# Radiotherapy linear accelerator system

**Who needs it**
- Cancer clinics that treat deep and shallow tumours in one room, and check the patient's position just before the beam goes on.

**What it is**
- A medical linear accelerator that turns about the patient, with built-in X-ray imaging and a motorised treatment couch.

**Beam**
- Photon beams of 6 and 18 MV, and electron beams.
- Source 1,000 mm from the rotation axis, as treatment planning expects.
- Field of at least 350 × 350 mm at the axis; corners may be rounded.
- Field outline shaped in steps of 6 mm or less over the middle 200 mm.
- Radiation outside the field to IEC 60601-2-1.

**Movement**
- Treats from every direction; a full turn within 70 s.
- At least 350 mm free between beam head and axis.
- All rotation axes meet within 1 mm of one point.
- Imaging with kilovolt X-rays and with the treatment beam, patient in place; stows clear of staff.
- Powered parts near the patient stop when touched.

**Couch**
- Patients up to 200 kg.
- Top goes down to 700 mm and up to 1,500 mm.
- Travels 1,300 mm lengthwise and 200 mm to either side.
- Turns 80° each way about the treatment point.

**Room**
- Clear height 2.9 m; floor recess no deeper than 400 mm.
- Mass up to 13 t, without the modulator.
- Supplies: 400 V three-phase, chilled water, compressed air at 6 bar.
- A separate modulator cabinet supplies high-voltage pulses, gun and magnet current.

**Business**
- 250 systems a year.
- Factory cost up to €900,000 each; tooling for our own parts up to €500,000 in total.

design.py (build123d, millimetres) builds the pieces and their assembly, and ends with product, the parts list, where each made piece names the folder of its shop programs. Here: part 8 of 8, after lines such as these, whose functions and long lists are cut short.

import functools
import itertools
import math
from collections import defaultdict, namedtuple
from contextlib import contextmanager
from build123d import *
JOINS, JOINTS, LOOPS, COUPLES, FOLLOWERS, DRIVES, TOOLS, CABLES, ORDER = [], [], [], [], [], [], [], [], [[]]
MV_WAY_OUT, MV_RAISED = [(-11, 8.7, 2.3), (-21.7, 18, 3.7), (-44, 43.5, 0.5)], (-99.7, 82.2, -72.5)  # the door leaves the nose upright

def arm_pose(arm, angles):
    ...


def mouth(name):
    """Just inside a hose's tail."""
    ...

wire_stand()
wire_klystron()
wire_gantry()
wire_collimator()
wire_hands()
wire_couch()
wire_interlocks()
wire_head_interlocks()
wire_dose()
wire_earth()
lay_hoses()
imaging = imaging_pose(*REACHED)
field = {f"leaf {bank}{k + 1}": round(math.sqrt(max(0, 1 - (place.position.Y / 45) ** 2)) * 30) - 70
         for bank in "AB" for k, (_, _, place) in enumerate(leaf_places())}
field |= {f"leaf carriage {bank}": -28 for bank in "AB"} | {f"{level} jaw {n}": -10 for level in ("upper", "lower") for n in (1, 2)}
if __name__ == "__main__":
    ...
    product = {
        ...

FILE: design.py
        # Supply: 400 V three-phase, 32 A, from the mains inlet through the fused safety contactor to the drive supply, and ahead of the contactor
        #   to the pump starter, which feeds the water pump and gives the safety relay its 24 V. The cooling runs on after a stop.
        # From the modulator cabinet, each through sockets of its own: four pulse cables (11 kV, 275 A pulsed each), gun (25 kV), focus coils (80 V 20 A)
        #   and the bend magnet's two leads (150 A, 50 mm2). The klystron's solenoid (100 V 35 A, two leads) and its heater and the pulse transformer's bias
        #   (230 V 3 A, to the tank) have sockets too; the modulator pulses only while the solenoid's current flows.
        #   The X-ray tube's two screened 75 kV cables pass uncut, with their plugs, through split glands and the combs' open slots to their generator.
        # 48 V 63 A from the drive supply; the controller starts no more axes at once than it bears.
        #   The stand's servo amplifier (30 A an axis) drives gantry (12 A), turntable (9 A) and couch lift (26 A);
        #   the gantry trunk feeds the terminal box (20 A an axis), which drives the three shoulders (16 A), collimator and carousel (5 A);
        #   a driver board (10 A) in each upper arm drives the elbow (8 A), and one in each forearm the wrist (4 A);
        #   the head's three boards each drive two of the jaws and leaf carriages (1 A) and read their potentiometers;
        #   the leaf supply drives the 120 leaf motors by two flat cables; each cross slide's motor (1 A) has its own driver, on its arm's trunk;
        #   the couch trunk feeds the stage's board, which drives the lateral and longitudinal motors (5 A each) and lifts their brakes together.
        # Microwaves: the driver (24 V 3 A, triggered through the control socket) gives the klystron up to 200 W by a coaxial cable; two more bring it
        #   the circulator's samples of forward and reflected power, for its frequency control.
        # 24 V 40 A from the drive supply: target valve, carousel lock, display, detectors, dose monitors, field lamp, ring readers, and the key module,
        #   which scans consoles and pendants and reports on the stage board's bus. The ring readers go to the amplifier that drives their axis.
        #   Each motor's cable also carries its brake's and its encoder's cores to the same driver, which gives 5 V to the encoder and chops 48 V to 24 V for the brake.
        # Stop loop, two channels: safety relay, right console, left console and back; the stand's button and the room's (by the control socket) have inputs of their own.
        #   A stop opens the contactor's coil, so that the drives lose their supply and all brakes close, and the beam-enable pairs in the control socket,
        #   which hold in the high-voltage contactors of modulator, magnet supplies and X-ray generator.
        #   The paddle switches and touch sensors of each arm do the same; the two door switches and two flow switches open the beam-enable pairs.
        #   The service lock's switch holds the contactor open until the pin is right out. The beam is enabled only while the target's two end switches,
        #   the air's pressure switch and the carousel's three code switches agree with the chosen mode; a tray that is seated but not latched stops beam and gantry.
        # Dose: each of the two monitors gives 500 V to one cell of the ion chamber and counts its charge. At the set dose, or without supply,
        #   its contact opens the modulator's trigger, through the dose socket.
        # Earth: from the inlet to the stand's main stud, and from there to a stud on each steel panel, the gantry and the couch bed.
        # Water, air and gas: chilled water cools the exchanger, 6 bar of air works the target, and the bottle keeps 2 bar of SF6 in the waveguide.
        "cables": CABLES,
        "carries": [{"on": ["Fixed panel-1", "Middle panel-1", "Head panel-1"], "newtons": 2000}],
        "spec": {"grams": 10_500_000,  # stand, gantry, couch and base frame, without the modulator cabinet; an estimate
                 "volts": 400,
                 "flows": [{"of": "water", "bar": 5, "in": mouth(feed), "out": mouth(drain), "bore": 5} for feed, drain in
                           (("right pipe rear", "right pipe front"), ("target in", "target out"), ("left pipe front", "left pipe rear"))]},
        "show": [*({"move": arm_pose("MV panel", angles), "seconds": 0.2, "steady": True} for angles in MV_WAY_OUT),
                 {"move": arm_pose("MV panel", MV_RAISED), "seconds": 0.6},
                 {"move": imaging, "seconds": 0.9},
                 {"move": {"couch lift": 90, "couch longitudinal": 1100, "couch lateral": -40}, "seconds": 0.9},
                 {"move": {"gantry": -50, "collimator": 45, "kV panel shift": 148, "MV panel shift": 100, **field}, "seconds": 0.8},
                 {"move": {"gantry": 180, "collimator": -45}, "seconds": 1.6},
                 {"move": {"gantry": 0, "collimator": 0}, "seconds": 1.1},
                 {"move": {"turntable": -30}, "seconds": 0.6}],
    }
